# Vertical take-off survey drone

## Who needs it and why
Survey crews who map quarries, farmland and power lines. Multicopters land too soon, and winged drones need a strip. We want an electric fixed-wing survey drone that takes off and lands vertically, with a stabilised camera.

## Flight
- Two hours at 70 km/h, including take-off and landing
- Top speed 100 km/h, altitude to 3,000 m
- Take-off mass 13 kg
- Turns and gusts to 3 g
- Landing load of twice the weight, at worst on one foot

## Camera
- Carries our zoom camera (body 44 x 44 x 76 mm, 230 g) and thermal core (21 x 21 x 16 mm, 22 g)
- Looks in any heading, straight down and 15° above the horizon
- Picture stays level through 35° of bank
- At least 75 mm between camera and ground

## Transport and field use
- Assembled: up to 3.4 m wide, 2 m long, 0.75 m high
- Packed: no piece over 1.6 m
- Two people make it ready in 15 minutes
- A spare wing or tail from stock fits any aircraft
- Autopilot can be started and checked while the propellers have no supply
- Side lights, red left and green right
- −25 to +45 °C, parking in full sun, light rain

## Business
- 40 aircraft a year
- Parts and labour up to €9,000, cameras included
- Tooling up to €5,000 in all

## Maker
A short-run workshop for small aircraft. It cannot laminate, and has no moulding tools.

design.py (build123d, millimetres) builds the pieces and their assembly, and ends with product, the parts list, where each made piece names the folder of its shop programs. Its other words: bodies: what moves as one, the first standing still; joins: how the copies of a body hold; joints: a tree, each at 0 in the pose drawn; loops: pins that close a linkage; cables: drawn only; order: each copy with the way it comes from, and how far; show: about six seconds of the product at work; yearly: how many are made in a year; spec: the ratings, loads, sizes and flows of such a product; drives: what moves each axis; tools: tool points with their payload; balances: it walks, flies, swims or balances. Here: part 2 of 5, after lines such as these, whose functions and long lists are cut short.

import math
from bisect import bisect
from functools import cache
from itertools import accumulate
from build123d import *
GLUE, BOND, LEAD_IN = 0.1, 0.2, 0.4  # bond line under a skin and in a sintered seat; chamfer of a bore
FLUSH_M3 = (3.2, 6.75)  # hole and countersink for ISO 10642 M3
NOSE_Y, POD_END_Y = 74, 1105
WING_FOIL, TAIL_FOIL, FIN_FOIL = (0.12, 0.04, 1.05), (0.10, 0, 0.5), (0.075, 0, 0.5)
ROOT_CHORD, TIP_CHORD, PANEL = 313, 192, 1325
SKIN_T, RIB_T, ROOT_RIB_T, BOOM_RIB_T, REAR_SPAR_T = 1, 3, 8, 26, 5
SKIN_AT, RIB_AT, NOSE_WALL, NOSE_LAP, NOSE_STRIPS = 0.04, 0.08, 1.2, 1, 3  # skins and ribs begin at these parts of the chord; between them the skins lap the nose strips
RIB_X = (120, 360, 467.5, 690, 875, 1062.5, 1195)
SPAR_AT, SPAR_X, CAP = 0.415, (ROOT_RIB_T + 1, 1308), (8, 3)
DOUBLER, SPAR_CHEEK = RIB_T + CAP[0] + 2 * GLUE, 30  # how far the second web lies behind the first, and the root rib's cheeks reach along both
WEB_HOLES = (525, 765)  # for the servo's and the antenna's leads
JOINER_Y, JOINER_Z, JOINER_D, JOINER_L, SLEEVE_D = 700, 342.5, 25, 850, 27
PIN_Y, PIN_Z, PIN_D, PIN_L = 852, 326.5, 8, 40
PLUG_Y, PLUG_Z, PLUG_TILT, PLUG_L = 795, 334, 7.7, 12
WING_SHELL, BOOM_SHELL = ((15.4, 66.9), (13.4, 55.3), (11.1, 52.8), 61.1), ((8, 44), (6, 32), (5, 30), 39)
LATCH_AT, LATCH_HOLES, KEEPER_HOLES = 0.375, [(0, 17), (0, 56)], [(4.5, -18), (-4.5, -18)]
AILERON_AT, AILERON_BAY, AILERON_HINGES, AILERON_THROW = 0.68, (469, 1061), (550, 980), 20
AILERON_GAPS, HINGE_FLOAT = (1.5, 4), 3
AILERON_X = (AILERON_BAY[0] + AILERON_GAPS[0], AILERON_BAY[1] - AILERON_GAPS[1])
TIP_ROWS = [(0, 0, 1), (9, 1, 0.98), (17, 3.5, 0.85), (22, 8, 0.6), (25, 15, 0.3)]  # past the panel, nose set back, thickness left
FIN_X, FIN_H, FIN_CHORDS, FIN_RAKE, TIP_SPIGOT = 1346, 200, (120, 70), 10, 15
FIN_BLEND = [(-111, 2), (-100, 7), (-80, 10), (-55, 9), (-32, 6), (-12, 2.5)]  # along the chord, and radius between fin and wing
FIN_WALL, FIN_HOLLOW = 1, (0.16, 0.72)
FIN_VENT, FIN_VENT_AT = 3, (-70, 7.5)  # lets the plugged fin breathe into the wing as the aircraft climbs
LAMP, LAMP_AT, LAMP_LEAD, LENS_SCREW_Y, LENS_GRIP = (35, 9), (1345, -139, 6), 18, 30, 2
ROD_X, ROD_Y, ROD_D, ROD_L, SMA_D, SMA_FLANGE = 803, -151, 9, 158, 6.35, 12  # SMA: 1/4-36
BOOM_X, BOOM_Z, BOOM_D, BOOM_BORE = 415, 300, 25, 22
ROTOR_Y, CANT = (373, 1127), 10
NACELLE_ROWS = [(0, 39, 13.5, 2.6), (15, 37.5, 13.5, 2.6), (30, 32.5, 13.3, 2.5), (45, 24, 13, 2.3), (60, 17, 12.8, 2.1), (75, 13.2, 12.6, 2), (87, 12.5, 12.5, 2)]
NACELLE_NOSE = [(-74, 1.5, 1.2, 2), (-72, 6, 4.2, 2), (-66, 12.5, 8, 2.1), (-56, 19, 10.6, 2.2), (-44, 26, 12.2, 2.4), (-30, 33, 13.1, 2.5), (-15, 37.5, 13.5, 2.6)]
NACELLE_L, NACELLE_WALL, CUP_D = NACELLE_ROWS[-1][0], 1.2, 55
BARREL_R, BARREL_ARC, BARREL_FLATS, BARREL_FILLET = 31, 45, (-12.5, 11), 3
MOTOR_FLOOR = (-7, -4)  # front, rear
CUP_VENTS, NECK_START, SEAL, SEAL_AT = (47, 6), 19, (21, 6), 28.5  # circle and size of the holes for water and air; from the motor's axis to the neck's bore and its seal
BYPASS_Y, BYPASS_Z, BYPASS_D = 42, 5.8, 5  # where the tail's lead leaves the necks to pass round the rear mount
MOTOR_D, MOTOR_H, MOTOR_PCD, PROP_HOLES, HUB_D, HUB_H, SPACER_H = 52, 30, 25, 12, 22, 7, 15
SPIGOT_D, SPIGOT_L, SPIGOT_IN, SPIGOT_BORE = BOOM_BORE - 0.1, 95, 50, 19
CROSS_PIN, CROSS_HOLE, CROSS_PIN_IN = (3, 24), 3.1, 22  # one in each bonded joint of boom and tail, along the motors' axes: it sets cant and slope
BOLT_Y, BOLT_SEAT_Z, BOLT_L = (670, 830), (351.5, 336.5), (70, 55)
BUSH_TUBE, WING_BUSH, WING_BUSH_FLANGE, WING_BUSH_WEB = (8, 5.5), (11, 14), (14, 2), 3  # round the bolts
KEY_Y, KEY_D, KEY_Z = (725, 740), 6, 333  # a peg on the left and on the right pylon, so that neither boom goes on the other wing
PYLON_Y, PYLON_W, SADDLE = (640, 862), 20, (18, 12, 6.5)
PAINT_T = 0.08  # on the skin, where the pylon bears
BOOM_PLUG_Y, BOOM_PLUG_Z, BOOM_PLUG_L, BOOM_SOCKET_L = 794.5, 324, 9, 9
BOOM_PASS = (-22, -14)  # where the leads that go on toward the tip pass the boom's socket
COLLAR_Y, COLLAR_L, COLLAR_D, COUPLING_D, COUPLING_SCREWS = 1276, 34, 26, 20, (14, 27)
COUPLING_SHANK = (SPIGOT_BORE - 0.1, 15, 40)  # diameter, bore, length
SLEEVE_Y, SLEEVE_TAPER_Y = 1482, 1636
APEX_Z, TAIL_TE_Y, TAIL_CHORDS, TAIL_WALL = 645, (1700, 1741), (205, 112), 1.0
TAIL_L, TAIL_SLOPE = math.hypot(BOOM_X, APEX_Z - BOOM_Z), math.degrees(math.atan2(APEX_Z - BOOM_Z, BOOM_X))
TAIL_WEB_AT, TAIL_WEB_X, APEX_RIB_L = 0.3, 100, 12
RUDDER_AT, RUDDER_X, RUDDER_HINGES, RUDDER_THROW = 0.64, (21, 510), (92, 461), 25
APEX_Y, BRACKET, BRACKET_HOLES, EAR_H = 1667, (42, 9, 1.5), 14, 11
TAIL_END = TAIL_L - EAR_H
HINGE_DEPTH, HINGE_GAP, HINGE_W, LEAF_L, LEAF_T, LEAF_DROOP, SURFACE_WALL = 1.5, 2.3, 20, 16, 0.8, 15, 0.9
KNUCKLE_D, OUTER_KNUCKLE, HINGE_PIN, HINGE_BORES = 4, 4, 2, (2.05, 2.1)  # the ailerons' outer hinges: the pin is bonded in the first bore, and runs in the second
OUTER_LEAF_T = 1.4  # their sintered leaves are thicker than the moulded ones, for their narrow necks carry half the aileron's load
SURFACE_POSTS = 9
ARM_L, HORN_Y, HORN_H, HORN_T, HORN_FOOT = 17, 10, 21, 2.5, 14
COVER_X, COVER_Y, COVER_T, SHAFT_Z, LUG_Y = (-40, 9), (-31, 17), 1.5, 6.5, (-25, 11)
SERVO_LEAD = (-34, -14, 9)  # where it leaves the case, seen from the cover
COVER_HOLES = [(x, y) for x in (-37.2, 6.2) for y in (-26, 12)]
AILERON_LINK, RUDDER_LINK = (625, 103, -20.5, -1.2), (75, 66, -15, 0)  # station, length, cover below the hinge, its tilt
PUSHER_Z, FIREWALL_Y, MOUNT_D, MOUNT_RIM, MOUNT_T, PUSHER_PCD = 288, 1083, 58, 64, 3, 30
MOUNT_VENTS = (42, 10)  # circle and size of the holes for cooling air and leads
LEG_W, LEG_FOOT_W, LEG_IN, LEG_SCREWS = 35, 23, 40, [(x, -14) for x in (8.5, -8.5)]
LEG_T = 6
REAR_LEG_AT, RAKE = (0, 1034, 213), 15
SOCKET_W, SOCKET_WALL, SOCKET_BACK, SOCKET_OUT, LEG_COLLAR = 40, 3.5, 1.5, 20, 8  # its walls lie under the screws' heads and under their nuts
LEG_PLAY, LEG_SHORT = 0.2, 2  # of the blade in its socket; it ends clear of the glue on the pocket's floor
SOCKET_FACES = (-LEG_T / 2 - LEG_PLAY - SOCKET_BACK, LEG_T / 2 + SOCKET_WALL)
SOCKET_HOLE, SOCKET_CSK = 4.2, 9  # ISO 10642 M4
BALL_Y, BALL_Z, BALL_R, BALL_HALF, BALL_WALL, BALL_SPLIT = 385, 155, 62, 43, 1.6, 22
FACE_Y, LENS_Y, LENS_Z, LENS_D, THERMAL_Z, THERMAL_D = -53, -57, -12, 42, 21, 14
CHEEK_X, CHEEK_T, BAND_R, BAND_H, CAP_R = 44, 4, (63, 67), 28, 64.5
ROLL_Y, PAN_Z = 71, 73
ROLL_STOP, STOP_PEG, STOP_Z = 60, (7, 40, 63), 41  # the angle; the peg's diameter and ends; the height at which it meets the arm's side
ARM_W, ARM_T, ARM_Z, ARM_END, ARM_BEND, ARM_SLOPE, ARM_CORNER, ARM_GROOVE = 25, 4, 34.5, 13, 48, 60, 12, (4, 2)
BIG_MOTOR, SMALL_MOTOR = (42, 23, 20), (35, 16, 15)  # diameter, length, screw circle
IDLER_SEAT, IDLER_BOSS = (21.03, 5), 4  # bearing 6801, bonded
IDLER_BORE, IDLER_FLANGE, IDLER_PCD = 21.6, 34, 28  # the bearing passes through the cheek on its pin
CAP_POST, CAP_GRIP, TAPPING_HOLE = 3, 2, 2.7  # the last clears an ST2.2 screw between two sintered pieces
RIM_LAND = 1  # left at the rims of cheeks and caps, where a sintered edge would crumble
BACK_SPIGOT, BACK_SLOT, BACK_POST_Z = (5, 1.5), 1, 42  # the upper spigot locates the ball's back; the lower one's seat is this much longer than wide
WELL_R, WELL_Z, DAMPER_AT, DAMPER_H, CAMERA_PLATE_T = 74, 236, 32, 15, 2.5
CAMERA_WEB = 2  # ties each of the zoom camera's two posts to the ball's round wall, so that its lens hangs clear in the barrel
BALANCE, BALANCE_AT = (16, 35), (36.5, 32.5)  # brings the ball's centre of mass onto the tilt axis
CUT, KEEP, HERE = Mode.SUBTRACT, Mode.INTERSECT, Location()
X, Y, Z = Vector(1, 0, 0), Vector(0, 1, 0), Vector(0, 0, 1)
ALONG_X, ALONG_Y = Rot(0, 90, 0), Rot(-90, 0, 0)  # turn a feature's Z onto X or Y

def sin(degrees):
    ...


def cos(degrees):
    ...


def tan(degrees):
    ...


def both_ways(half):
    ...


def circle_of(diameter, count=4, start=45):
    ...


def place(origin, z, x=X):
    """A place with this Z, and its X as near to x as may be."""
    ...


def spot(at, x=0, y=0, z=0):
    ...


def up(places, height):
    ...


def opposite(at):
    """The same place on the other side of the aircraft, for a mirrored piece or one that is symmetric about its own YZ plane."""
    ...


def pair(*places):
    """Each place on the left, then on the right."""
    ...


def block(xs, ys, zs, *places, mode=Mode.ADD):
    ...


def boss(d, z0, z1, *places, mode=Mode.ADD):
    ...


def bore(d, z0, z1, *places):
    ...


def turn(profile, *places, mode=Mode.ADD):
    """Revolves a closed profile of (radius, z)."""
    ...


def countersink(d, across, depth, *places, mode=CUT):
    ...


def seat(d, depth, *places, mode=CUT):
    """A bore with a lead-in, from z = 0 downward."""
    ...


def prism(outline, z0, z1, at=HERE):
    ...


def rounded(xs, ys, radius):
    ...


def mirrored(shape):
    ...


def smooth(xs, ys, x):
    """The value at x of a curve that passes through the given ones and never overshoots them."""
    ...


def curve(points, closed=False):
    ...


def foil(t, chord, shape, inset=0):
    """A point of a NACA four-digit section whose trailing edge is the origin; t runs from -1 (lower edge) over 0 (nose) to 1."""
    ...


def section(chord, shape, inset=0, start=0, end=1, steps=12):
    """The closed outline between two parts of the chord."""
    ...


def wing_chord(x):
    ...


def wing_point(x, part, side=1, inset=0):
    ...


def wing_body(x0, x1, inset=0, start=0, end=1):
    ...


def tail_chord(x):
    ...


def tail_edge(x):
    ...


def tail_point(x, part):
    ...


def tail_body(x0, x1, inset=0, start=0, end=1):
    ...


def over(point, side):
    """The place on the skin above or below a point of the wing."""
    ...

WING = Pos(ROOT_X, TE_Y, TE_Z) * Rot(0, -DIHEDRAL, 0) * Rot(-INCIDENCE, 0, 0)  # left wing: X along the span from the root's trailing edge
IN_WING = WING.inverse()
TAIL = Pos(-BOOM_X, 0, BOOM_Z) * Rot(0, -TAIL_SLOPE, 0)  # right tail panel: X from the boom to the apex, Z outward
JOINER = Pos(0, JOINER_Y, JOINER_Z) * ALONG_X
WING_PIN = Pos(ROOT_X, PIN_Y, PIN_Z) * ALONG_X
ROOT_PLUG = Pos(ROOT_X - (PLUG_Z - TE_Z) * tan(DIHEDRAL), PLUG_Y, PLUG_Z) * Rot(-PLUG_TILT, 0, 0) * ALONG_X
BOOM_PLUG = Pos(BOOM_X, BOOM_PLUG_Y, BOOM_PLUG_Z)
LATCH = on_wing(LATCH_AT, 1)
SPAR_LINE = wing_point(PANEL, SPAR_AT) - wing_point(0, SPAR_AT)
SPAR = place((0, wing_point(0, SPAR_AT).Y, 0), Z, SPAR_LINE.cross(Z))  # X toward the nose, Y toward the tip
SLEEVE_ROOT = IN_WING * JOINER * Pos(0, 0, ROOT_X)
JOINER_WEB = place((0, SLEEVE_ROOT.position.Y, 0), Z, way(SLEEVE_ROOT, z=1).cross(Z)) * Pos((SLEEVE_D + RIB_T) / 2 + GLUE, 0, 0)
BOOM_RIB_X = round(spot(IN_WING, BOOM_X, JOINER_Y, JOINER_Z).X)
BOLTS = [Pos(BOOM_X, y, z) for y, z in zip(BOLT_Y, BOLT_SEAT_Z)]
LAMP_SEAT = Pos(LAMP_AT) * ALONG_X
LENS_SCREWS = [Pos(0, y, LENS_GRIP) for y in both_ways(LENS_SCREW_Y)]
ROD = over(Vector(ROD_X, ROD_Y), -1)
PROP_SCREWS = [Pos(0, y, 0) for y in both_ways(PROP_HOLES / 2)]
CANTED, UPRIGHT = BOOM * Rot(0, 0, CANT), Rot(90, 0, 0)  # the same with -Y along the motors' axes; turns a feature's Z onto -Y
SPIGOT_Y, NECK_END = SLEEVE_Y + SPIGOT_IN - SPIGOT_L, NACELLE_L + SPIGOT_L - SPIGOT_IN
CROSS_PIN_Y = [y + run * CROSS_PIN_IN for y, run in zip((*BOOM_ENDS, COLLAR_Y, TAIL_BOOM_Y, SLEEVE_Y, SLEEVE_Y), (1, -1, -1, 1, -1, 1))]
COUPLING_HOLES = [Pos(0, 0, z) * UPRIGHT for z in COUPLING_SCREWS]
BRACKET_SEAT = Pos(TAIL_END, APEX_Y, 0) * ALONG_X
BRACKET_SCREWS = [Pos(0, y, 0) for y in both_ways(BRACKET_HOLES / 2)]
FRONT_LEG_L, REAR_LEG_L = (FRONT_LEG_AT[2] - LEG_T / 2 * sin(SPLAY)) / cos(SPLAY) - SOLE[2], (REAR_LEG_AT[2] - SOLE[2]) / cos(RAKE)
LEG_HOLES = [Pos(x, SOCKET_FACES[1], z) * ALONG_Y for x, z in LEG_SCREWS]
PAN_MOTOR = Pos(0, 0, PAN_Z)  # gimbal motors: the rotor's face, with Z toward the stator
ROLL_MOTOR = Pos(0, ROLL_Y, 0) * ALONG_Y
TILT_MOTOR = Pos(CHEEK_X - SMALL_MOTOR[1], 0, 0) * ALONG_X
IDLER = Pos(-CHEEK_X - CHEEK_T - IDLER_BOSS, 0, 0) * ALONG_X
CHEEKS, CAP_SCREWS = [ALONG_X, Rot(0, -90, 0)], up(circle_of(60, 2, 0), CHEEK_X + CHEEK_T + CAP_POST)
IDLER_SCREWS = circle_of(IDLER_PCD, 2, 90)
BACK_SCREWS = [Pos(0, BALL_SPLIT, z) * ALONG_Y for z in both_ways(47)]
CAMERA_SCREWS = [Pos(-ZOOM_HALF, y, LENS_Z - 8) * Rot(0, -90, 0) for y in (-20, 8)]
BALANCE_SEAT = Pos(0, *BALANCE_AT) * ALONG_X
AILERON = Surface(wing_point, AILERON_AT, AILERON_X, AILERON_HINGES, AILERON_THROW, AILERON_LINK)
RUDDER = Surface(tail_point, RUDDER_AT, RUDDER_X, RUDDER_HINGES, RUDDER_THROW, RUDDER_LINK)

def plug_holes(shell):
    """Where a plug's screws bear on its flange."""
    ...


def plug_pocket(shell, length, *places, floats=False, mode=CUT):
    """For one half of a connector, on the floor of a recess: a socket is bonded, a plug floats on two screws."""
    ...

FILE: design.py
def make_antenna_mount():
    with BuildPart() as mount:
        turn([(3.25, 0), (13.5, 0), (13.5, 2), (10, 4), (6, 5), (5, 14), (3.25, 14)])
        add(prism(rounded(both_ways(18), (13, 20), 2.5), -6, 6, Rot(90, 0, 0)))
        block(both_ways(19), both_ways(3 + BOND), (16, 21), mode=CUT)
        bore(6.5, 0, 17)
    return mount.part


def make_pusher_mount():
    rim, r = POD_END_Y - FIREWALL_Y, MOUNT_D / 2
    with BuildPart() as mount:
        turn([(6, -MOUNT_T), (r - 0.5, -MOUNT_T), (r, 0.5 - MOUNT_T), (r, rim), (MOUNT_RIM / 2, rim), (MOUNT_RIM / 2, rim + MOUNT_T - 1),
              (MOUNT_RIM / 2 - 1, rim + MOUNT_T), (r - 1.5, rim + MOUNT_T), (r - 1.5, 0), (6, 0)])
        bore(4.5, -MOUNT_T, 0, *circle_of(PUSHER_PCD))
        bore(MOUNT_VENTS[1], -MOUNT_T, 0, *circle_of(MOUNT_VENTS[0], start=0))
    return mount.part


# ---------------------------------------------------------------- Legs

def leg(length, foot_angle):
    """A blade in the XY plane that hangs down from its socket; its foot is cut at foot_angle."""
    foot, top = LEG_FOOT_W / 2, LEG_IN - LEG_SHORT
    with BuildPart() as blade:
        with BuildSketch() as outline:
            Polygon((-LEG_W / 2, top), (-LEG_W / 2, -SOCKET_OUT), (-foot, foot * tan(foot_angle) - length), (foot, -foot * tan(foot_angle) - length),
                    (LEG_W / 2, -SOCKET_OUT), (LEG_W / 2, top), align=None)
            fillet(outline.vertices().sort_by(Axis.Y)[:2], 4)
            fillet(outline.vertices().sort_by(Axis.Y)[-2:], 2)
        extrude(amount=LEG_T / 2, both=True)
        bore(SOCKET_HOLE, -LEG_T, LEG_T, *(Pos(x, y) for x, y in LEG_SCREWS))
    return blade.part


def make_front_leg():
    return leg(FRONT_LEG_L, 0)


def make_rear_leg():
    return leg(REAR_LEG_L, -RAKE)


def make_leg_socket():
    """Closed all round, so that only the socket is bonded into the pod; the blade draws out once its two screws are off."""
    back, face = SOCKET_FACES
    with BuildPart() as socket:
        add(prism(rounded(both_ways(SOCKET_W / 2), (-SOCKET_OUT, LEG_IN), 2), -face, -back, Rot(90, 0, 0)))
        block(both_ways((LEG_W + LEG_PLAY) / 2), (back + SOCKET_BACK, face - SOCKET_WALL), (-SOCKET_OUT, LEG_IN), mode=CUT)
        countersink(SOCKET_HOLE, SOCKET_CSK, face - back, *LEG_HOLES)
    return socket.part


# ---------------------------------------------------------------- Wing

LINING = SKIN_T + GLUE  # how far ribs and spars lie inside the outer surface


def skin_curve(x, side, inset):
    start = SKIN_AT ** 0.5
    points = [foil(side * (start + (1 - start) * k / 14), wing_chord(x), WING_FOIL, inset) + X * x for k in range(15)]
    return [*points[:-1], Vector(x, 0, points[-1].Z)]


def skin_cutouts(side):
    """Outlines that are cut out of a skin, seen along Z: the aileron's bay first."""
    bay = [wing_point(x, AILERON_AT) - Y * HINGE_GAP for x in AILERON_BAY]
    outlines = [[(p.X, p.Y) for p in bay] + [(p.X, 10) for p in reversed(bay)]]
    if side < 0:
        outlines.append([tuple(spot(AILERON.cover, x, y))[:2] for x, y in servo_recess()])
        middle, (x, y) = (IN_WING * BOOM_PLUG).position, (size / 2 + 1 for size in BOOM_SHELL[0])
        outlines.append([(middle.X + a, middle.Y + b) for a, b in ((-x, -y), (x, -y), (x, y), (-x, y))])
    return outlines


def skin_holes(side, k):
    """Round holes of a skin of the left (0) or right (1) wing: place and diameter."""
    if side > 0:
        return [(over(spot(IN_WING * at, z=7), side), 11) for at in BOLTS] + [(LATCH * Pos(x, y), 3.5) for x, y in LATCH_HOLES]
    pegs = [*((y, BUSH_TUBE[0]) for y in BOLT_Y), (KEY_Y[k], KEY_D)]
    return [(over(spot(IN_WING, BOOM_X, y, BOOM_PLUG_Z), side), d + 1.5) for y, d in pegs] + [(ROD, 6.5)] * k


def skin(side, k):
    def outline(x):
        outer, inner = skin_curve(x, side, 0), skin_curve(x, side, SKIN_T)
        return Wire([curve(outer), Edge.make_line(outer[-1], inner[-1]), curve(inner[::-1]), Edge.make_line(inner[0], outer[0])])

    with BuildPart() as shell:
        add(Solid.make_loft([outline(GLUE + (PANEL - 2 * GLUE) * n / 10) for n in range(11)]))
        for points in skin_cutouts(side):
            face = Face(Wire.make_polygon(points))
            add(prism(face.fillet_2d(1.5, face.vertices()), -20, 40), mode=CUT)
        for at, d in skin_holes(side, k):
            bore(d, -3, 2, at)
    return shell.part


@cache
def make_left_upper_skin():
    return skin(1, 0)


def make_right_upper_skin():
    return mirrored(make_left_upper_skin())


def make_left_lower_skin():
    return skin(-1, 0)


def make_right_lower_skin():
    return mirrored(skin(-1, 1))


@cache
def nose_strip(number):
    """One length of the leading edge, open at the back; both skins are bonded in its rebates, and the seams are filled"""
    x0, middle, x1 = (PANEL * (number - part) / NOSE_STRIPS for part in (1, 0.5, 0))
    with BuildPart() as strip:
        add(wing_body(x0 + GLUE, x1 - GLUE, end=SKIN_AT - 0.001))
        add(wing_body(x0 + GLUE, x1 - GLUE, LINING, SKIN_AT / 2, RIB_AT - 0.001))
        for start, end in ((x0, middle), (middle, x1)):
            add(wing_body(start + NOSE_WALL, end - NOSE_WALL, NOSE_WALL, end=SKIN_AT - 0.01), mode=CUT)
            add(wing_body(start + NOSE_WALL, end - NOSE_WALL, LINING + NOSE_LAP, SKIN_AT / 2, RIB_AT + 0.01), mode=CUT)
    return strip.part


def make_left_nose_strip_1():
    return nose_strip(1)


def make_left_nose_strip_2():
    return nose_strip(2)


def make_left_nose_strip_3():
    return nose_strip(3)


def make_right_nose_strip_1():
    return mirrored(nose_strip(1))


def make_right_nose_strip_2():
    return mirrored(nose_strip(2))


def make_right_nose_strip_3():
    return mirrored(nose_strip(3))


def spar_edge(x, side, behind=0):
    return wing_point(x, SPAR_AT + behind / wing_chord(x), side, LINING + 0.05).Z


def spar_middle(x):
    return (spar_edge(x, -1) + spar_edge(x, 1)) / 2


def spar_cap_place(side):
    """The root end of a cap, which lies flat under the skin and against the web's rear face."""
    a, b = (Vector(-DOUBLER / 2, x, spar_edge(x, side, DOUBLER / 2) - side * CAP[1] / 2) for x in SPAR_X)
    normal = Vector(DOUBLER, 0, spar_edge(a.Y, side) - spar_edge(a.Y, side, DOUBLER)).cross(b - a)
    return SPAR * place(a, normal, (b - a).cross(normal))


def spar_notches(x, at, play):
    """Halves a rib into the webs, and lets both caps through; at lies on the spar's line, with X toward the nose."""
    span, deep = both_ways(BOOM_RIB_T), CAP[1] + 1
    for behind in (0, DOUBLER) if x < RIB_X[1] else (0,):
        block((-behind - RIB_T / 2 - play, RIB_T / 2 + play - behind), span, (-20, spar_middle(x)), at, mode=CUT)
    for zs in ((-20, spar_edge(x, -1) + deep), (spar_edge(x, 1) - deep, 40)):
        block((RIB_T / 2 - DOUBLER - play, play - RIB_T / 2), span, zs, at, mode=CUT)


def spar_web(end, behind=0, holes=()):
    sweep = SPAR_LINE.get_angle(X)
    ends = (SPAR_X[0], end)
    with BuildPart() as web:
        with BuildSketch(Plane.YZ):
            Polygon(*((x, spar_edge(x, -1, behind)) for x in ends), *((x, spar_edge(x, 1, behind)) for x in ends[::-1]), align=None)
            for x, thickness in [(x, RIB_T) for x in RIB_X if x < end] + [(BOOM_RIB_X, BOOM_RIB_T)]:
                with Locations((x / cos(sweep) + behind * tan(sweep), spar_middle(x))):
                    Rectangle(thickness + 0.4, 30, align=(Align.CENTER, Align.MIN), mode=CUT)
            for x in holes:
                with Locations((x, spar_middle(x))):
                    SlotOverall(30, 8, mode=CUT)
        extrude(amount=RIB_T / 2, both=True)
    return web.part


def make_spar_web():
    return spar_web(SPAR_X[1], holes=WEB_HOLES)


def make_spar_doubler():  # closes the spar to a box round its caps, from the root to past the joiner's end
    return spar_web(RIB_X[1] - RIB_T / 2, DOUBLER)


def make_joiner_web():  # bonded along the sleeve and to both skins: with the spar it boxes the joiner in
    ends = (ROOT_RIB_T + GLUE, BOOM_RIB_X - BOOM_RIB_T / 2 - GLUE)
    with BuildPart() as web:
        with BuildSketch(Plane.YZ):
            Polygon(*((x, spot(over(spot(JOINER_WEB, RIB_T / 2, x), side), z=-LINING).Z) for side in (-1, 1) for x in ends[::-side]), align=None)
        extrude(amount=RIB_T / 2, both=True)
    return web.part


def rib_window(x, start, end, thickness, rim=4.5):
    add(Solid.extrude(Pos(x - thickness, 0, 0) * Face(section(wing_chord(x), WING_FOIL, LINING + rim, start, end, 4)), X * 2 * thickness), mode=CUT)


def rib(number):
    """A rib about its own middle plane. The first begins on the joiner's sleeve; in the aileron's bay they end at the rear spar."""
    x = RIB_X[number - 1]
    in_bay = AILERON_BAY[0] < x < AILERON_BAY[1]
    with BuildPart() as plate:
        add(Solid.extrude(Pos(x - RIB_T / 2, 0, 0) * Face(section(wing_chord(x + RIB_T / 2), WING_FOIL, LINING, RIB_AT, 0.94)), X * RIB_T))
        if in_bay:
            block((x - 5, x + 5), (wing_point(x - RIB_T / 2, AILERON_AT).Y - HINGE_GAP - REAR_SPAR_T - GLUE, 0), (-20, 40), mode=CUT)
        spar_notches(x, Pos(x, wing_point(x, SPAR_AT).Y) * Rot(0, 0, -90), 0.3)
        rib_window(x, 0.49, 0.63 if in_bay else 0.68, RIB_T, 3.5)
        if x < BOOM_RIB_X:
            centre = spot(SLEEVE_ROOT, z=x)
            bore(SLEEVE_D + 0.3, -5, 5, Pos(centre) * ALONG_X)
            block((x - 5, x + 5), (-ROOT_CHORD, centre.Y), (-20, 40), mode=CUT)
        else:
            rib_window(x, 0.11, 0.36, RIB_T)
    with BuildPart() as centred:
        add(Pos(-x, 0, 0) * plate.part)
    return centred.part


def make_rib_1():
    return rib(1)


def make_rib_2():
    return rib(2)


def make_rib_3():
    return rib(3)


def make_rib_4():
    return rib(4)


def make_rib_5():
    return rib(5)


def make_rib_6():
    return rib(6)


def make_rib_7():
    return rib(7)


@cache
def make_left_root_rib():
    with BuildPart() as root:
        block((0, ROOT_RIB_T), (-ROOT_CHORD, 0), (-20, 40))
        block(both_ways(7), (4, 64), (-11, 0), LATCH)
        boss(PIN_D + 5, 2, PIN_L / 2 + 2, IN_WING * WING_PIN)
        boss(7, -9, -2, *(IN_WING * ROOT_PLUG * at for at in plug_holes(WING_SHELL)))
        for xs in ((RIB_T / 2 + GLUE, RIB_T / 2 + 6), (-DOUBLER - RIB_T / 2 - 3, -DOUBLER - RIB_T / 2 - GLUE)):  # cheeks, between which the spar is bonded
            block(xs, (ROOT_RIB_T / 2, SPAR_CHEEK), (-20, 40), SPAR)
        add(wing_body(-1, 80, LINING, RIB_AT, 0.94), mode=KEEP)
        bore(SLEEVE_D + 2 * BOND, 0, BOOM_X, IN_WING * JOINER)
        bore(PIN_D + 2 * BOND, -1, PIN_L / 2, IN_WING * WING_PIN)
        plug_pocket(WING_SHELL, PLUG_L, IN_WING * ROOT_PLUG, floats=True)
        bore(2.3, -12, 1, *(LATCH * Pos(x, y) for x, y in LATCH_HOLES))
        rib_window(0, 0.1, 0.2, 2 * ROOT_RIB_T)
    return root.part


def make_right_root_rib():
    return mirrored(make_left_root_rib())


def boom_rib(k):
    bolts, socket = [IN_WING * at for at in BOLTS], IN_WING * BOOM_PLUG
    with BuildPart() as hard_point:
        add(wing_body(BOOM_RIB_X - BOOM_RIB_T / 2, BOOM_RIB_X + BOOM_RIB_T / 2, LINING, RIB_AT, 0.76))
        spar_notches(BOOM_RIB_X, SPAR * Pos(0, BOOM_RIB_X), BOND)
        bore(SLEEVE_D + 2 * BOND, 0, JOINER_L / 2 + 0.5, IN_WING * JOINER)
        bore(WING_BUSH[0] + 2 * BOND, -60, 0, *bolts)
        bore(WING_BUSH_FLANGE[0] + 2 * BOND, -WING_BUSH_FLANGE[1], 20, *bolts)
        bore(KEY_D + 1.5, BOOM_Z, KEY_Z + 1, IN_WING * Pos(BOOM_X, KEY_Y[k]))
        plug_pocket(BOOM_SHELL, BOOM_SOCKET_L, socket)
        width, length = (size / 2 + BOND for size in BOOM_SHELL[1])
        block((-BOOM_RIB_T, width), (BOOM_PASS[0], length), (BOOM_SOCKET_L, 40), socket, mode=CUT)  # room for the leads to bend
        block((0, BOOM_RIB_T), BOOM_PASS, (BOOM_SOCKET_L + 0.5, BOOM_SOCKET_L + 5.5), socket, mode=CUT)
    return hard_point.part


def make_left_boom_rib():
    return boom_rib(0)


def make_right_boom_rib():
    return mirrored(boom_rib(1))


def make_wing_bush():
    """Bonded into the boom rib, in the jig that spaces the boom's bushes; the bolt clamps its web on the end of one of those."""
    (r, length), (flange, t) = ((d / 2, high) for d, high in (WING_BUSH, WING_BUSH_FLANGE))
    socket, hole = BUSH_TUBE[0] / 2 + 0.1, BUSH_TUBE[1] / 2
    with BuildPart() as bush:
        turn([(socket + 0.8, -length), (r - 0.3, -length), (r, 0.3 - length), (r, -t), (flange, -t), (flange, 0), (hole, 0),
              (hole, -WING_BUSH_WEB), (socket, -WING_BUSH_WEB), (socket, 0.8 - length)])
    return bush.part


def leaf_slots(surface, aft):
    for at, t in zip(surface.hinges, (LEAF_T, OUTER_LEAF_T if surface is AILERON else LEAF_T)):
        block(both_ways(HINGE_W / 2 + BOND), (0, LEAF_L + 0.3), both_ways(t / 2 + BOND), at * Rot(0, 0, 0 if aft else 180) * Rot(-LEAF_DROOP, 0, 0), mode=CUT)


@cache
def make_left_aileron_spar():
    with BuildPart() as spar:
        block((0, PANEL), (-HINGE_GAP - REAR_SPAR_T, -HINGE_GAP), (-30, 5), AILERON.line)
        block(both_ways(HINGE_W / 2 + 3), (-LEAF_L - 2, -HINGE_GAP), (-7, 5), *AILERON.hinges)
        add(wing_body(AILERON_BAY[0] + GLUE, AILERON_BAY[1] - GLUE, LINING, 0.5, 0.8), mode=KEEP)
        leaf_slots(AILERON, aft=False)
    return spar.part


def make_right_aileron_spar():
    return mirrored(make_left_aileron_spar())


def servo_recess():
    (x0, x1), (y0, y1) = COVER_X, COVER_Y
    return [(x0 - 0.4, y0 - 0.4), (x1 + 0.4, y0 - 0.4), (x1 + 0.4, y1 + 0.4), (x0 - 0.4, y1 + 0.4)]


def servo_bay_rim(surface, mode):
    block((COVER_X[0] - 3, COVER_X[1] + 3), (COVER_Y[0] - 3, COVER_Y[1] + 3), (-3, SHAFT_Z + 0.5), surface.cover, mode=mode)


def servo_bay(surface):
    add(prism(servo_recess(), -5, COVER_T, surface.cover), mode=CUT)
    block((-34.5, 3.5), (LUG_Y[0] - 3.5, LUG_Y[1] + 3.5), (0, 12), surface.cover, mode=CUT)
    bore(1.8, -8, 0, *surface.screws)


@cache
def make_left_servo_frame():
    with BuildPart() as frame:
        servo_bay_rim(AILERON, Mode.ADD)
        add(wing_body(AILERON_LINK[0] - 60, AILERON_LINK[0] + 30, LINING, 0.1, 0.6), mode=KEEP)
        servo_bay(AILERON)
    return frame.part


def make_right_servo_frame():
    return mirrored(make_left_servo_frame())


def make_antenna_pad():  # takes the rod antenna's leverage from the thin skin to the spar web
    nose_of_web = RIB_T / 2 + GLUE
    with BuildPart() as pad:
        block((nose_of_web, nose_of_web + 30), (ROD_X - 12, ROD_X + 18), (-20, ROD.position.Z + 5), SPAR)
        block((nose_of_web, nose_of_web + 3), (ROD_X - 12, ROD_X + 18), (-20, ROD.position.Z + 18), SPAR)
        add(wing_body(ROD_X - 30, ROD_X + 30, LINING, 0.15, 0.6), mode=KEEP)
        bore(SMA_FLANGE + 2 * BOND, -10, 1, ROD)
    return mirrored(pad.part)


def control_surface(surface, outside, inside, floats=(0, 0)):
    """A hollow flap, hinged at one skin, with a wedge gap at the other. Both ends are open, so that a rod clears its powder"""
    def wedge(back, ends):
        nose = 1 - HINGE_GAP + back
        return prism([(nose, 5), (nose, -0.3), (nose + 30 * tan(surface.throw + 2), -30), (200, -30), (200, 5)], *ends, surface.line * Plane.YZ.location)

    x0, x1 = surface.ends
    with BuildPart() as room:
        add(inside & wedge(1.2, (x0 - 20, x1 + 20)))
        for at, play in zip(surface.hinges, floats):
            block(both_ways(HINGE_W / 2 + play + 2), (-5, LEAF_L + 2), (-7, 5), at, mode=CUT)
        block(both_ways(3), (-6, HORN_FOOT + 2), (0, 40), surface.horn, mode=CUT)
        bore(2.5, -30, 5, *(surface.line * Pos(x0 + (x1 - x0) * (k + 0.5) / SURFACE_POSTS, 24, 0) for k in range(SURFACE_POSTS)))  # hold both skins apart
    with BuildPart() as flap:
        add(outside & wedge(0, (x0 - 5, x1 + 5) if surface is AILERON else (x0, x1)))
        add(room.part, mode=CUT)
        for at, play in zip(surface.hinges, floats):
            block(both_ways(HINGE_W / 2 + play + 0.4), (-5, 2.3), (-2.6, 5), at, mode=CUT)
        leaf_slots(surface, aft=True)
        block(both_ways(HORN_T / 2 + BOND), (-3.5 - BOND, HORN_FOOT + BOND), (0, HORN_H), surface.horn, mode=CUT)
    return flap.part


@cache
def make_left_aileron():
    return control_surface(AILERON, wing_body(*AILERON_X, start=0.6), wing_body(AILERON_X[0] - 5, AILERON_X[1] + 5, SURFACE_WALL, 0.6, 0.95), (0, HINGE_FLOAT))


def make_right_aileron():
    return mirrored(make_left_aileron())


def fin_chord(z):
    return FIN_CHORDS[0] + (FIN_CHORDS[1] - FIN_CHORDS[0]) * z / FIN_H


def fin(heights, inset=0, start=0, end=1):
    return Solid.make_loft([Pos(0, -0.4, z) * ALONG_X * section(fin_chord(z), FIN_FOIL, inset, start, end) for z in heights], ruled=True)

def fin_blend(y, radius, sink=0.4):
    """A section of the fillet on the fin's inner side; both its edges run out under the surface."""
    def height(chord, shape):
        return foil((1 + y / chord) ** 0.5, chord, shape).Z

    wall = FIN_X - height(fin_chord(height(TIP_CHORD, WING_FOIL) + radius), FIN_FOIL) + sink
    past, *columns = zip(*TIP_ROWS)
    back, left = (smooth(past, column, wall - radius - PANEL) for column in columns)
    low, top = (height(TIP_CHORD - back, (WING_FOIL[0] * share, *WING_FOIL[1:])) - sink for share in (0, left))
    toe, hollow, head = (Vector(wall - radius * (1 - sin(a)), y, top + radius * (1 - cos(a))) for a in (0, 45, 90))
    return Wire([Edge.make_three_point_arc(toe, hollow, head), *Wire.make_polygon([head, (head.X, y, low), (toe.X, y, low), toe], close=False).edges()])


@cache
def make_left_winglet():
    with BuildPart() as blade:
        with BuildSketch(Plane.YZ.offset(FIN_X)) as side:
            nose, top = FIN_CHORDS[1] + 3.5, FIN_H - 0.5
            Polygon((-FIN_CHORDS[0] - 1.5, -1), (5, -1), (5, top), (0, top), (-nose - 1.5, top - nose * tan(FIN_RAKE)), align=None)
            fillet(side.vertices().sort_by_distance((-nose, top))[0], 10)
        extrude(amount=10, both=True)
        add(Pos(FIN_X, 0) * fin((0, FIN_H)), mode=KEEP)
    with BuildPart() as tip:
        add(Solid.make_loft([Pos(PANEL + x, 0, 0) * section(TIP_CHORD - back, (WING_FOIL[0] * left, *WING_FOIL[1:])) for x, back, left in TIP_ROWS]))
        add(blade.part)
        add(Solid.make_loft([fin_blend(*row) for row in FIN_BLEND]))
        add(wing_body(PANEL - TIP_SPIGOT, PANEL + 1, LINING, RIB_AT + 0.005, 0.9))
        add(wing_body(PANEL - TIP_SPIGOT - 1, PANEL + 15, LINING + 1.5, RIB_AT + 0.015, 0.82), mode=CUT)
        add(Pos(FIN_X, 0) * fin((-5, FIN_H - 18), FIN_WALL, *FIN_HOLLOW), mode=CUT)
        bore(FIN_VENT, PANEL, FIN_X, Pos(0, *FIN_VENT_AT) * ALONG_X)
        with BuildSketch(Plane(LAMP_SEAT)):
            Ellipse(LAMP[1] + BOND, LAMP[0] + BOND)
        extrude(amount=10, mode=CUT)
        bore(4, -8, 1, LAMP_SEAT * Pos(0, LAMP_LEAD))
        bore(1.8, -8, 0, *(LAMP_SEAT * at for at in LENS_SCREWS))
    return tip.part


def make_right_winglet():
    return mirrored(make_left_winglet())


def make_winglet_plug():
    """Shuts the fin's hollow from below once its powder is out"""
    with BuildPart() as plug:
        add(fin((0, 4), FIN_WALL + BOND, FIN_HOLLOW[0] + 0.002, FIN_HOLLOW[1] - 0.002))
    return plug.part


def make_lens():
    with BuildPart() as lens:
        with BuildSketch():
            Ellipse(LAMP[1], LAMP[0])
            Ellipse(LAMP[1] - 1.4, LENS_SCREW_Y - 4, mode=CUT)
            split(bisect_by=Plane.YZ, keep=Keep.BOTTOM)
        revolve(axis=Axis.Y, revolution_arc=180)
        bore(2.6, -LENS_GRIP, 0, *LENS_SCREWS)
        bore(4.8, 0, LAMP[1], *LENS_SCREWS)
    return lens.part


@cache
def make_servo_cover_a():
    with BuildPart() as cover:
        add(prism(rounded(COVER_X, COVER_Y, 2.5), 0, COVER_T))
        for ys in ((LUG_Y[0] - 3, LUG_Y[0] + 2.8), (LUG_Y[1] - 2.8, LUG_Y[1] + 3)):
            block((-19, -12), ys, (COVER_T, SHAFT_Z + 4))
        bore(1.8, -20, -11, *(Pos(0, y, SHAFT_Z) * ALONG_X for y in LUG_Y))
        bore(2.7, -1, 2, *(Pos(x, y) for x, y in COVER_HOLES))
        add(prism(rounded((-3.3, 0.8), both_ways(12.5), 1.5), -1, 2), mode=CUT)
    return cover.part


def make_servo_cover_b():
    return mirrored(make_servo_cover_a())


def make_horn():
    with BuildPart() as horn:
        with BuildSketch(Plane.YZ):
            with BuildLine():
                tangent = (3.5 * cos(45), -3.5 * sin(45))
                Polyline(tangent, (HORN_FOOT, HORN_FOOT - 3.5 / cos(45)), (HORN_FOOT, HORN_H), (-3.5, HORN_H), (-3.5, 0))
                RadiusArc((-3.5, 0), tangent, -3.5)
            make_face()
            Circle(1, mode=CUT)  # M2
        extrude(amount=HORN_T / 2, both=True)
    return horn.part


def hinge_leaf(aft, knuckles, t=LEAF_T):
    leaf = Rot(0, 0, 0 if aft else 180) * Rot(-LEAF_DROOP, 0, 0)
    block(both_ways(HINGE_W / 2), (2.4, LEAF_L), both_ways(t / 2), leaf)
    for xs in knuckles:
        boss(KNUCKLE_D, *xs, ALONG_X)
        block(xs, (0, 3), both_ways(t / 2), leaf)


def make_outer_leaf():
    with BuildPart() as leaf:
        hinge_leaf(False, [(-HINGE_W / 2, OUTER_KNUCKLE - HINGE_W / 2), (HINGE_W / 2 - OUTER_KNUCKLE, HINGE_W / 2)], OUTER_LEAF_T)
        bore(HINGE_BORES[0], *both_ways(HINGE_W / 2), ALONG_X)
    return leaf.part


def make_floating_leaf():
    """Its knuckle slides along the pin as the aileron grows and shrinks."""
    with BuildPart() as leaf:
        hinge_leaf(True, [both_ways(HINGE_W / 2 - OUTER_KNUCKLE - HINGE_FLOAT)], OUTER_LEAF_T)
        bore(HINGE_BORES[1], *both_ways(HINGE_W / 2), ALONG_X)
    return leaf.part


# ---------------------------------------------------------------- Booms

def cross_holes(d, *stations):
    """Across a piece whose Z lies along the boom."""
    bore(d, -BOOM_D, BOOM_D, *(Pos(0, 0, z) * UPRIGHT for z in stations))


def barrel(start, end, grow=0):
    """Half the outline of a motor mount as it is turned: X is the radius, Y runs along the boom. Without a start it has no neck in front."""
    r, belly = SPIGOT_D / 2 + grow, BARREL_R + grow
    neck = ((BARREL_ARC + grow) ** 2 - (BARREL_ARC - BARREL_R + SPIGOT_D / 2 + grow) ** 2) ** 0.5
    front = [(0, start), (r - 0.5, start), (r, start + 0.5)] if start else [(0, -neck)]
    with BuildSketch() as half:
        with BuildLine():
            Polyline((r, neck), (r, end - 0.5), (r - 0.5, end), (0, end), *front, (r, -neck))
            ThreePointArc((r, -neck), (belly, 0), (r, neck))
        make_face()
        fillet([half.vertices().sort_by_distance((r, y))[0] for y in both_ways(neck)[not start:]], BARREL_FILLET - grow)
    return half.face()


MOUNT_ENDS = [(None, NECK_END), (-NECK_END, COLLAR_Y - ROTOR_Y[1])]  # front, rear
MOUNT_PINS = [[y - ROTOR_Y[0] for y in CROSS_PIN_Y[:1]], [y - ROTOR_Y[1] for y in CROSS_PIN_Y[1:3]]]
CUP_HOLES = [at for start in (-30, 0, 30) for at in circle_of(CUP_VENTS[0], 2, start)]
SUMP_Y, BYPASSES = (NECK_START + CUP_D / 2) / 2, [UPRIGHT * Pos(0, y, BYPASS_Z) * ALONG_X for y in both_ways(BYPASS_Y)]


def motor_mount(rear):
    """Z along the boom, -Y up. The neck that goes into the boom opens into the cup, so that the motor's seal and plugs draw out after it."""
    run = -1 if rear else 1
    with BuildPart() as mount:
        add(UPRIGHT * Solid.revolve(barrel(*MOUNT_ENDS[rear]), 360, Axis.Y))
        block(both_ways(CUP_D), both_ways(2 * NECK_END), BARREL_FLATS, UPRIGHT, mode=KEEP)
        bore(SPIGOT_BORE, *sorted((run * NECK_START, run * NECK_END)))
        bore(CUP_D, MOTOR_FLOOR[rear], BARREL_R, UPRIGHT)
        bore(3.3, -BARREL_R, 0, *(UPRIGHT * at for at in circle_of(MOTOR_PCD)))
        bore(10, -BARREL_R, 0, UPRIGHT)
        bore(CUP_VENTS[1], -BARREL_R, 0, *(UPRIGHT * at for at in CUP_HOLES))
        bore(3.3, -BARREL_R, 0, UPRIGHT * Pos(0, run * SUMP_Y))
        cross_holes(CROSS_HOLE, *MOUNT_PINS[rear])
        if rear:
            bore(SPIGOT_BORE, BYPASS_Y - BYPASS_D, MOUNT_ENDS[rear][1])
            bore(BYPASS_D, -BOOM_D, BOOM_D, *BYPASSES)
    return mount.part


def make_front_motor_mount():
    return motor_mount(False)


def make_rear_motor_mount():
    return motor_mount(True)


def nacelle_half(rows, run):
    """Slides along the boom onto its mount, aft of the motor or ahead of it; both halves are bonded and filled"""
    def outline(y, half, high, n, inset):
        swell = [(abs(cos(a)) ** n + abs(sin(a)) ** n) ** (-1 / n) for a in range(0, 360, 15)]
        return Wire([curve([Vector((half - inset) * s * sin(a), y, (inset - high) * s * cos(a)) for a, s in zip(range(0, 360, 15), swell)], closed=True)])

    with BuildPart() as half:
        add(Solid.make_loft([outline(*row, 0) for row in rows]))
        block(both_ways(CUP_D), sorted((run * GLUE / 2, run * 2 * NACELLE_L)), both_ways(CUP_D), mode=KEEP)
        add(Solid.make_loft([outline(*row, NACELLE_WALL) for row in rows if abs(row[0]) <= 60]), mode=CUT)
        add(Solid.revolve(barrel(None, NECK_END, BOND), 360, Axis.Y), mode=CUT)
    return half.part


def make_nacelle_nose():
    return nacelle_half(NACELLE_NOSE + NACELLE_ROWS, -1)


def make_nacelle_tail():
    return nacelle_half([(-y, *rest) for y, *rest in NACELLE_ROWS[:0:-1]] + NACELLE_ROWS, 1)


def make_spigot():  # joins the tail tube to its panel's sleeve
    r = SPIGOT_D / 2
    with BuildPart() as spigot:
        turn([(SPIGOT_BORE / 2, 0), (r - 0.5, 0), (r, 0.5), (r, SPIGOT_L - 0.5), (r - 0.5, SPIGOT_L), (SPIGOT_BORE / 2, SPIGOT_L)])
        cross_holes(CROSS_HOLE, *(y - SPIGOT_Y for y in CROSS_PIN_Y[4:]))
    return spigot.part


def make_rotor_spacer():
    with BuildPart() as spacer:
        turn([(2.05, 0), (HUB_D / 2 - 0.5, 0), (HUB_D / 2, 0.5), (HUB_D / 2, SPACER_H - 0.5), (HUB_D / 2 - 0.5, SPACER_H), (2.05, SPACER_H)])
        bore(3.2, 0, SPACER_H, *PROP_SCREWS)
    return spacer.part


def boom_pylon(k):
    """About the boom's axis."""
    def plan(wall):
        y0, y1, half = PYLON_Y[0] + wall, PYLON_Y[1] - wall, PYLON_W / 2 - wall
        with BuildSketch() as outline:
            with BuildLine():
                for x in (half, -half):
                    Spline((0, y0), (x, y0 + 18), tangents=[(x, 0), (0, 1)])
                    Line((x, y0 + 18), (x, y1 - 28))
                    Spline((x, y1 - 28), (0, y1), tangents=[(0, 1), (-x, 6)])
            make_face()
        return outline.face()

    bolts, key, plug = [Pos(0, y) for y in BOLT_Y], Pos(0, KEY_Y[k], KEY_Z - BOOM_Z), Pos(-BOOM_X, 0, -BOOM_Z) * BOOM_PLUG * Rot(180, 0, 0)
    with BuildPart() as room:
        add(prism(plan(1.8), 0, 60))
        block(both_ways(PYLON_W), both_ways(7), (0, 60), *bolts, mode=CUT)
        block(both_ways(PYLON_W), both_ways(BOOM_SHELL[0][1] / 2 + 2), (-30, 30), plug, mode=CUT)
        block(both_ways(PYLON_W), both_ways(KEY_D / 2 + 1), (-16, 30), key, mode=CUT)
    with BuildPart() as pylon:
        add(prism(plan(0), 8.5, 42))
        add(room.part, mode=CUT)
        add(Pos(-BOOM_X, 0, -BOOM_Z) * WING * wing_body(BOOM_RIB_X - 30, BOOM_RIB_X + 30, -PAINT_T), mode=CUT)
        add(Pos(-BOOM_X, 0, -BOOM_Z) * WING * Solid.make_box(60, 400, 40, Plane(origin=(BOOM_RIB_X - 30, -380, 1))), mode=CUT)
        bore(BOOM_D, 600, 900, ALONG_Y)
        bore(BUSH_TUBE[0] + 2 * BOND, 0, 60, *bolts)
        plug_pocket(BOOM_SHELL, BOOM_PLUG_L + 4, plug, floats=True)
        turn([(0, -15), (KEY_D / 2, -15), (KEY_D / 2, -1.5), (KEY_D / 2 - 1, 0), (0, 0)], key)
    return pylon.part


def make_left_pylon():
    return boom_pylon(0)


def make_right_pylon():
    return mirrored(boom_pylon(1))


def make_saddle_nut():
    """Under the boom, about its axis."""
    width, length, depth = SADDLE
    with BuildPart() as nut:
        with BuildSketch(Plane.XZ) as outline:
            bottom = -BOOM_D / 2 - depth
            Polygon((-width / 2, -9.5), (-width / 2, bottom + 4), (4 - width / 2, bottom),
                    (width / 2 - 4, bottom), (width / 2, bottom + 4), (width / 2, -9.5), align=None)
            Circle(BOOM_D / 2, mode=CUT)
        extrude(amount=length / 2, both=True)
        bore(5, -25, 0)  # M5
        bore(BUSH_TUBE[0] + 0.5, -BOOM_D / 2, 0)  # seat of the bush
    return nut.part


def boom_bush(k):
    """Stands on the saddle nut, and ends in a wing bush: the bolt clamps metal on metal, and neither tube nor nylon is crushed."""
    (r, hole), length = (d / 2 for d in BUSH_TUBE), BOLT_SEAT_Z[k] - WING_BUSH_WEB - BOOM_Z + BOOM_D / 2
    with BuildPart() as bush:
        turn([(hole, 0), (r - 0.3, 0), (r, 0.3), (r, length - 0.3), (r - 0.3, length), (hole, length)])
    return bush.part


def make_front_boom_bush():
    return boom_bush(0)


def make_rear_boom_bush():
    return boom_bush(1)


def make_coupling_socket():
    """The bright collar; its shank is bonded into the rear motor mount's neck, inside the stub tube."""
    r, hole, start = COUPLING_SHANK[0] / 2, COUPLING_SHANK[1] / 2, -COUPLING_SHANK[2]
    with BuildPart() as socket:
        turn([(hole, start), (r - 0.5, start), (r, start + 0.5), (r, 0), (COLLAR_D / 2, 0), (COLLAR_D / 2, COLLAR_L - 0.5), (COLLAR_D / 2 - 0.5, COLLAR_L),
              (COUPLING_D / 2 + 0.5, COLLAR_L), (COUPLING_D / 2, COLLAR_L - 0.5), (COUPLING_D / 2, 2), (hole, 2)])
        countersink(*FLUSH_M3, 5, *up(COUPLING_HOLES, COLLAR_D / 2))
        cross_holes(CROSS_HOLE, -CROSS_PIN_IN)
    return socket.part


def make_coupling_plug():
    r, small, end = SPIGOT_D / 2, COUPLING_D / 2 - 0.03, COLLAR_L + 45
    with BuildPart() as plug:
        turn([(7, 4), (small - 0.8, 4), (small, 4.8), (small, COLLAR_L), (r, COLLAR_L), (r, end - 0.5), (r - 0.5, end),
              (9.5, end), (9.5, COLLAR_L + 3), (7, COLLAR_L + 3)])
        bore(3, 5, 12, *COUPLING_HOLES)  # M3
        cross_holes(CROSS_HOLE, COLLAR_L + CROSS_PIN_IN)
    return plug.part


# ---------------------------------------------------------------- Tail

TAIL_LEAD_Y = spot(RUDDER.cover, -70, SERVO_LEAD[1]).Y


def apex_seat(play):
    """The open tip of a tail panel."""
    outline = section(tail_chord(TAIL_END), TAIL_FOIL, TAIL_WALL + 0.2 + play, 0.04 + play / 100, RUDDER_AT - 0.06 - play / 100)
    return Solid.extrude(Pos(tail_edge(TAIL_END)) * Face(outline), X * -(APEX_RIB_L + BOND - play))


@cache
def make_right_tail_panel():
    """Both cells run straight from the servo's bay to the open tip, so that a rod clears their powder"""
    r, end = BOOM_D / 2 + 0.2, TAIL_TE_Y[0] + 1
    with BuildPart() as sleeve:
        with BuildSketch():
            with BuildLine():
                Polyline((-2, end), (0, end), (0, SLEEVE_Y), (-r, SLEEVE_Y), (-r, SLEEVE_TAPER_Y))
                TangentArc((-r, SLEEVE_TAPER_Y), (-2, end), tangent=(0, 1))
            make_face()
        revolve(axis=Axis.Y)
    with BuildPart() as room:
        add([tail_body(r + 1, TAIL_END - APEX_RIB_L, TAIL_WALL, 0.02, RUDDER_AT - 0.04), apex_seat(0)])
        servo_bay_rim(RUDDER, CUT)
        block(both_ways(HINGE_W / 2 + 2), (-LEAF_L - 2, 0), (-7, 5), *RUDDER.hinges, mode=CUT)
        web = [tail_point(x, TAIL_WEB_AT) for x in (TAIL_WEB_X, TAIL_END - 2 * APEX_RIB_L)]
        add(prism([(p.X, p.Y) for p in web] + [(p.X, p.Y + TAIL_WALL) for p in web[::-1]], -20, 20), mode=CUT)
    with BuildPart() as panel:
        add(tail_body(0, TAIL_END))
        add(sleeve.part)
        block((RUDDER.ends[0] - 1, RUDDER.ends[1] + 1), (-HINGE_GAP, 120), (-30, 10), RUDDER.line, mode=CUT)
        add(room.part, mode=CUT)
        servo_bay(RUDDER)
        leaf_slots(RUDDER, aft=False)
        seat(SPIGOT_D + 2 * BOND, SPIGOT_IN, Pos(0, SLEEVE_Y, 0) * Rot(90, 0, 0))
        bore(BOOM_BORE - 1, SLEEVE_Y, SLEEVE_TAPER_Y, ALONG_Y)
        bore(11, 0, r + 4, Pos(0, TAIL_LEAD_Y, 0) * ALONG_X)  # for the servo's lead
        bore(CROSS_PIN[0] + 2 * BOND, -BOOM_D, BOOM_D, TAIL.inverse() * opposite(CANTED * Pos(0, 0, CROSS_PIN_Y[-1]) * UPRIGHT))
    return panel.part


def make_left_tail_panel():
    return mirrored(make_right_tail_panel())


def make_apex_rib():  # shuts a tail panel's tip, and carries its bracket
    with BuildPart() as rib:
        add(BRACKET_SEAT.inverse() * apex_seat(BOND))
        bore(4, -7.5, 1, *BRACKET_SCREWS)  # heat-set inserts M3
    return rib.part


@cache
def make_right_ruddervator():
    return control_surface(RUDDER, tail_body(0, TAIL_L, start=0.55), tail_body(0, TAIL_L, SURFACE_WALL, 0.55, 0.92))


def make_left_ruddervator():
    return mirrored(make_right_ruddervator())


EAR_SHIFT = BRACKET[2] / 2 + 0.05  # lets the ears of two equal brackets lie side by side


def make_apex_bracket():
    width, length, t = BRACKET
    with BuildPart() as bracket:
        with BuildSketch(Plane.YZ):
            with Locations((EAR_SHIFT, 2 * EAR_H)):
                RectangleRounded(width, 4 * EAR_H, 2 * t)
                RectangleRounded(width - 2 * t, 4 * EAR_H - 2 * t, t, mode=CUT)
        extrude(amount=length / 2, both=True)
        with BuildSketch(Plane.XZ):
            SlotCenterToCenter(2 * EAR_H, length, rotation=90)
            with Locations((0, EAR_H)):
                Circle(1.6, mode=CUT)
        extrude(amount=width, both=True, mode=KEEP)
        bore(3.4, -1, 2, *BRACKET_SCREWS)
    return bracket.part


# ---------------------------------------------------------------- Camera gimbal, about the ball's centre

def motor_screws(motor, size, stator):
    """Places on one face of a gimbal motor, Z away from it."""
    return [motor * at * (Pos(0, 0, size[1]) if stator else Rot(180, 0, 0)) for at in circle_of(size[2])]


def screw_seats(places, grip=4):
    bore(2.8, -1, grip + 1, *places)
    bore(5.4, grip, grip + 6, *places)


def make_camera_plate():
    with BuildPart() as plate:
        with BuildSketch():
            RectangleRounded(2 * DAMPER_AT + 13, 2 * DAMPER_AT + 13, 6.5)
            with PolarLocations(DAMPER_AT + 19, 4):
                Circle(26, mode=CUT)
            with GridLocations(2 * DAMPER_AT, 2 * DAMPER_AT, 2, 2):
                Circle(1.7, mode=CUT)
            with PolarLocations(BIG_MOTOR[2] / 2, 4, 45):
                Circle(1.4, mode=CUT)
            Circle(6.5, mode=CUT)  # lets the slip ring through, so that the gimbal comes off whole
        extrude(amount=CAMERA_PLATE_T)
    return plate.part


def arm_line(out):
    """Along the pan arm, this far outside its inner face: from the pan motor over the ball and down behind the roll motor."""
    top, back = PAN_Z - ARM_T, ROLL_Y + BIG_MOTOR[1]
    hollow = (top - ARM_Z) / (1 - cos(ARM_SLOPE)) - ARM_BEND
    with BuildLine() as path:
        Line((-ARM_END, top + out), (ARM_END, top + out))
        over = JernArc((ARM_END, top + out), (1, 0), ARM_BEND + out, -ARM_SLOPE)
        level = JernArc(over @ 1, over % 1, hollow - out, ARM_SLOPE)
        straight = Line(level @ 1, (back - ARM_CORNER, ARM_Z + out))
        corner = JernArc(straight @ 1, (1, 0), ARM_CORNER + out, -90)
        Line(corner @ 1, (back + out, -ARM_END))
    return path.wire()


def arm_band(inner, outer):
    a, b = arm_line(inner), arm_line(outer)
    return Face(Wire([*a.edges(), *b.edges(), *(Edge.make_line(a @ t, b @ t) for t in (0, 1))]))


ARM_SCREWS = motor_screws(PAN_MOTOR, BIG_MOTOR, False) + motor_screws(ROLL_MOTOR, BIG_MOTOR, True)


def make_pan_arm():
    strap, groove = arm_band(0, ARM_T), arm_band(-1, ARM_GROOVE[1])
    with BuildPart() as arm:
        extrude(Plane.YZ * strap, amount=ARM_W / 2, both=True)
        extrude(Plane.YZ * groove, amount=ARM_GROOVE[0] / 2, both=True, mode=CUT)  # for the leads
        bore(8, PAN_Z - ARM_T, PAN_Z)
        bore(2.8, -1, ARM_T + 1, *ARM_SCREWS)
    return arm.part


def dome(radius, z0, z1):
    """A slice of a sphere, its sharp rim cut back to a land."""
    add(Solid.make_sphere(radius))
    boss(2 * math.sqrt(radius ** 2 - (z0 + RIM_LAND) ** 2), z0, z1, mode=KEEP)


def make_yoke():
    outer = CHEEK_X + CHEEK_T
    with BuildPart() as cheek:
        dome(CAP_R, CHEEK_X, outer)
        turn([(38, outer), (39.5, outer), (39.5, outer + 1), (39, outer + 1.5), (38, outer + 1.5)])  # locates the cap
        bore(14, CHEEK_X, outer, *circle_of(58, 3, 150))
        boss(6, -CAP_POST, 0, *CAP_SCREWS)
        bore(1.8, -CAP_POST - CHEEK_T, 0, *CAP_SCREWS)
    with BuildPart() as groove:  # for the leads
        boss(2 * BAND_R[0] + 4.6, -2, 2)
        block((-4, CHEEK_X + 2.3), (-4, 70), both_ways(2), mode=KEEP)
    with BuildPart() as yoke:
        Sphere(BAND_R[1], rotation=(0, 0, -90))
        block(both_ways(outer), (20, 70), both_ways(BAND_H / 2), mode=KEEP)
        boss(30, 55, ROLL_Y, ALONG_Y)
        boss(*STOP_PEG, *pair(Rot(0, ROLL_STOP, 0) * Pos((ARM_W + STOP_PEG[0]) / 2, 0, STOP_Z) * ALONG_Y))
        bore(2 * BAND_R[0], -20, 20)
        add([at * cheek.part for at in CHEEKS])
        boss(IDLER_FLANGE + 1, 0, IDLER_BOSS + 1, IDLER)
        add(groove.part, mode=CUT)
        bore(8, 55, ROLL_Y + 1, ALONG_Y)
        screw_seats(motor_screws(ROLL_MOTOR, BIG_MOTOR, False))
        bore(2.8, -1, CHEEK_T + 1, *motor_screws(TILT_MOTOR, SMALL_MOTOR, True))
        seat(IDLER_BORE, CHEEK_T + IDLER_BOSS + 1, IDLER * Rot(180, 0, 0))
        bore(1.8, -1, CHEEK_T + IDLER_BOSS + 1, *(IDLER * at for at in IDLER_SCREWS))
    return yoke.part


def make_cheek_cap():
    base, top = CHEEK_X + CHEEK_T, BALL_R
    with BuildPart() as band:
        dome(BAND_R[1] - 0.2, base, top)
        block(both_ways(BAND_H / 2), (8, 70), (base, top), mode=KEEP)
    with BuildPart() as room:
        turn([(0, base), (39.8, base), (39.8, base + 1.7), (34, base + 5), (26, base + 9.3), (17, top - 1.5), (0, top - 1.5)])
        bore(7, 0, 10, *CAP_SCREWS)
    with BuildPart() as cap:
        dome(CAP_R, base, top)
        add(band.part)
        add(room.part, mode=CUT)
        bore(TAPPING_HOLE, 0, CAP_GRIP, *CAP_SCREWS)
        bore(4.8, CAP_GRIP, 12, *CAP_SCREWS)
    return cap.part


def ball_body(wall, y0, y1):
    half = BALL_HALF - wall
    return ALONG_X * Solid.make_sphere(BALL_R - wall) & Solid.make_box(2 * half, y1 - y0, 140, Plane(origin=(-half, y0, -70)))


LENS_AXIS, THERMAL_AXIS = (Pos(0, 0, z) * ALONG_Y for z in (LENS_Z, THERMAL_Z))


def make_ball_shell():
    floor, seat_d, seat_depth = TILT_MOTOR.position.X, BACK_SPIGOT[0] + 2 * BOND, BACK_SPIGOT[1] + 0.3
    with BuildPart() as room:
        add(ball_body(BALL_WALL, FACE_Y + BALL_WALL, BALL_SPLIT + 1))
        bore(SMALL_MOTOR[0] + 5.2, floor - 4, BALL_HALF, ALONG_X)
        bore(26, -BALL_HALF, 7 - BALL_HALF, ALONG_X)
        bore(8.4, 0, 25, *CAMERA_SCREWS)
        block((-BALL_R, 0), both_ways(CAMERA_WEB / 2), (0.5, 25), *CAMERA_SCREWS, mode=CUT)
        block(both_ways(4), (BALL_SPLIT - 12, 30), (BACK_POST_Z, 70), HERE, Rot(0, 180, 0), mode=CUT)
        bore(THERMAL_D + 3.5, FACE_Y, FACE_Y + 8, THERMAL_AXIS)
    with BuildPart() as shell:
        add(ball_body(0, FACE_Y, BALL_SPLIT))
        boss(LENS_D + 6, LENS_Y, -40, LENS_AXIS)
        add(room.part, mode=CUT)
        turn([(0, LENS_Y), (LENS_D / 2 + 1 + BOND, LENS_Y), (LENS_D / 2 + 1 + BOND, LENS_Y + 2.5),
              (LENS_D / 2 - 0.5, LENS_Y + 2.5), (LENS_D / 2 - 0.5, -38), (0, -38)], LENS_AXIS, mode=CUT)
        turn([(0, FACE_Y - 1), (THERMAL_D / 2 + 1 + BOND, FACE_Y - 1), (THERMAL_D / 2 + 1 + BOND, FACE_Y + 1.5),
              (THERMAL_D / 2 - 0.5 + BOND, FACE_Y + 1.5), (THERMAL_D / 2 - 0.5 + BOND, -40), (0, -40)], THERMAL_AXIS, mode=CUT)
        bore(SMALL_MOTOR[0] + 2, floor, BALL_HALF + 1, ALONG_X)
        bore(7, floor - 5, floor, ALONG_X)
        bore(2.8, -1, 5, *motor_screws(TILT_MOTOR, SMALL_MOTOR, False))
        seat(*IDLER_SEAT, Pos(-BALL_HALF, 0, 0) * Rot(0, -90, 0))
        bore(19, -BALL_HALF, 8 - BALL_HALF, ALONG_X)
        screw_seats(CAMERA_SCREWS)
        bore(5.4, 4, 25, *CAMERA_SCREWS)
        bore(1.8, -10, 0, *BACK_SCREWS)
        bore(seat_d, -seat_depth, 0, BACK_SCREWS[1])
        with BuildSketch(Plane(BACK_SCREWS[0])):
            SlotCenterToCenter(BACK_SLOT, seat_d, rotation=90)
        extrude(amount=-seat_depth, mode=CUT)
    return shell.part


def make_ball_back():
    with BuildPart() as room:
        add(ball_body(BALL_WALL, BALL_SPLIT - 1, 70))
        block(both_ways(4), (BALL_SPLIT - 2, 60), (BACK_POST_Z, 70), HERE, Rot(0, 180, 0), mode=CUT)
        block(both_ways(10), (BALANCE_AT[0], 70), (BALANCE_AT[1] - BALANCE[0] / 2 - 2, 70), mode=CUT)
    with BuildPart() as back:
        add(ball_body(0, BALL_SPLIT, 70))
        add(room.part, mode=CUT)
        boss(BACK_SPIGOT[0], -BACK_SPIGOT[1], 0, *BACK_SCREWS)
        bore(TAPPING_HOLE, -2, 3, *BACK_SCREWS)
        bore(4.8, 2, 30, *BACK_SCREWS)
        bore(BALANCE[0] + 2 * BOND, *both_ways(BALANCE[1] / 2 + BOND), BALANCE_SEAT)
    return back.part
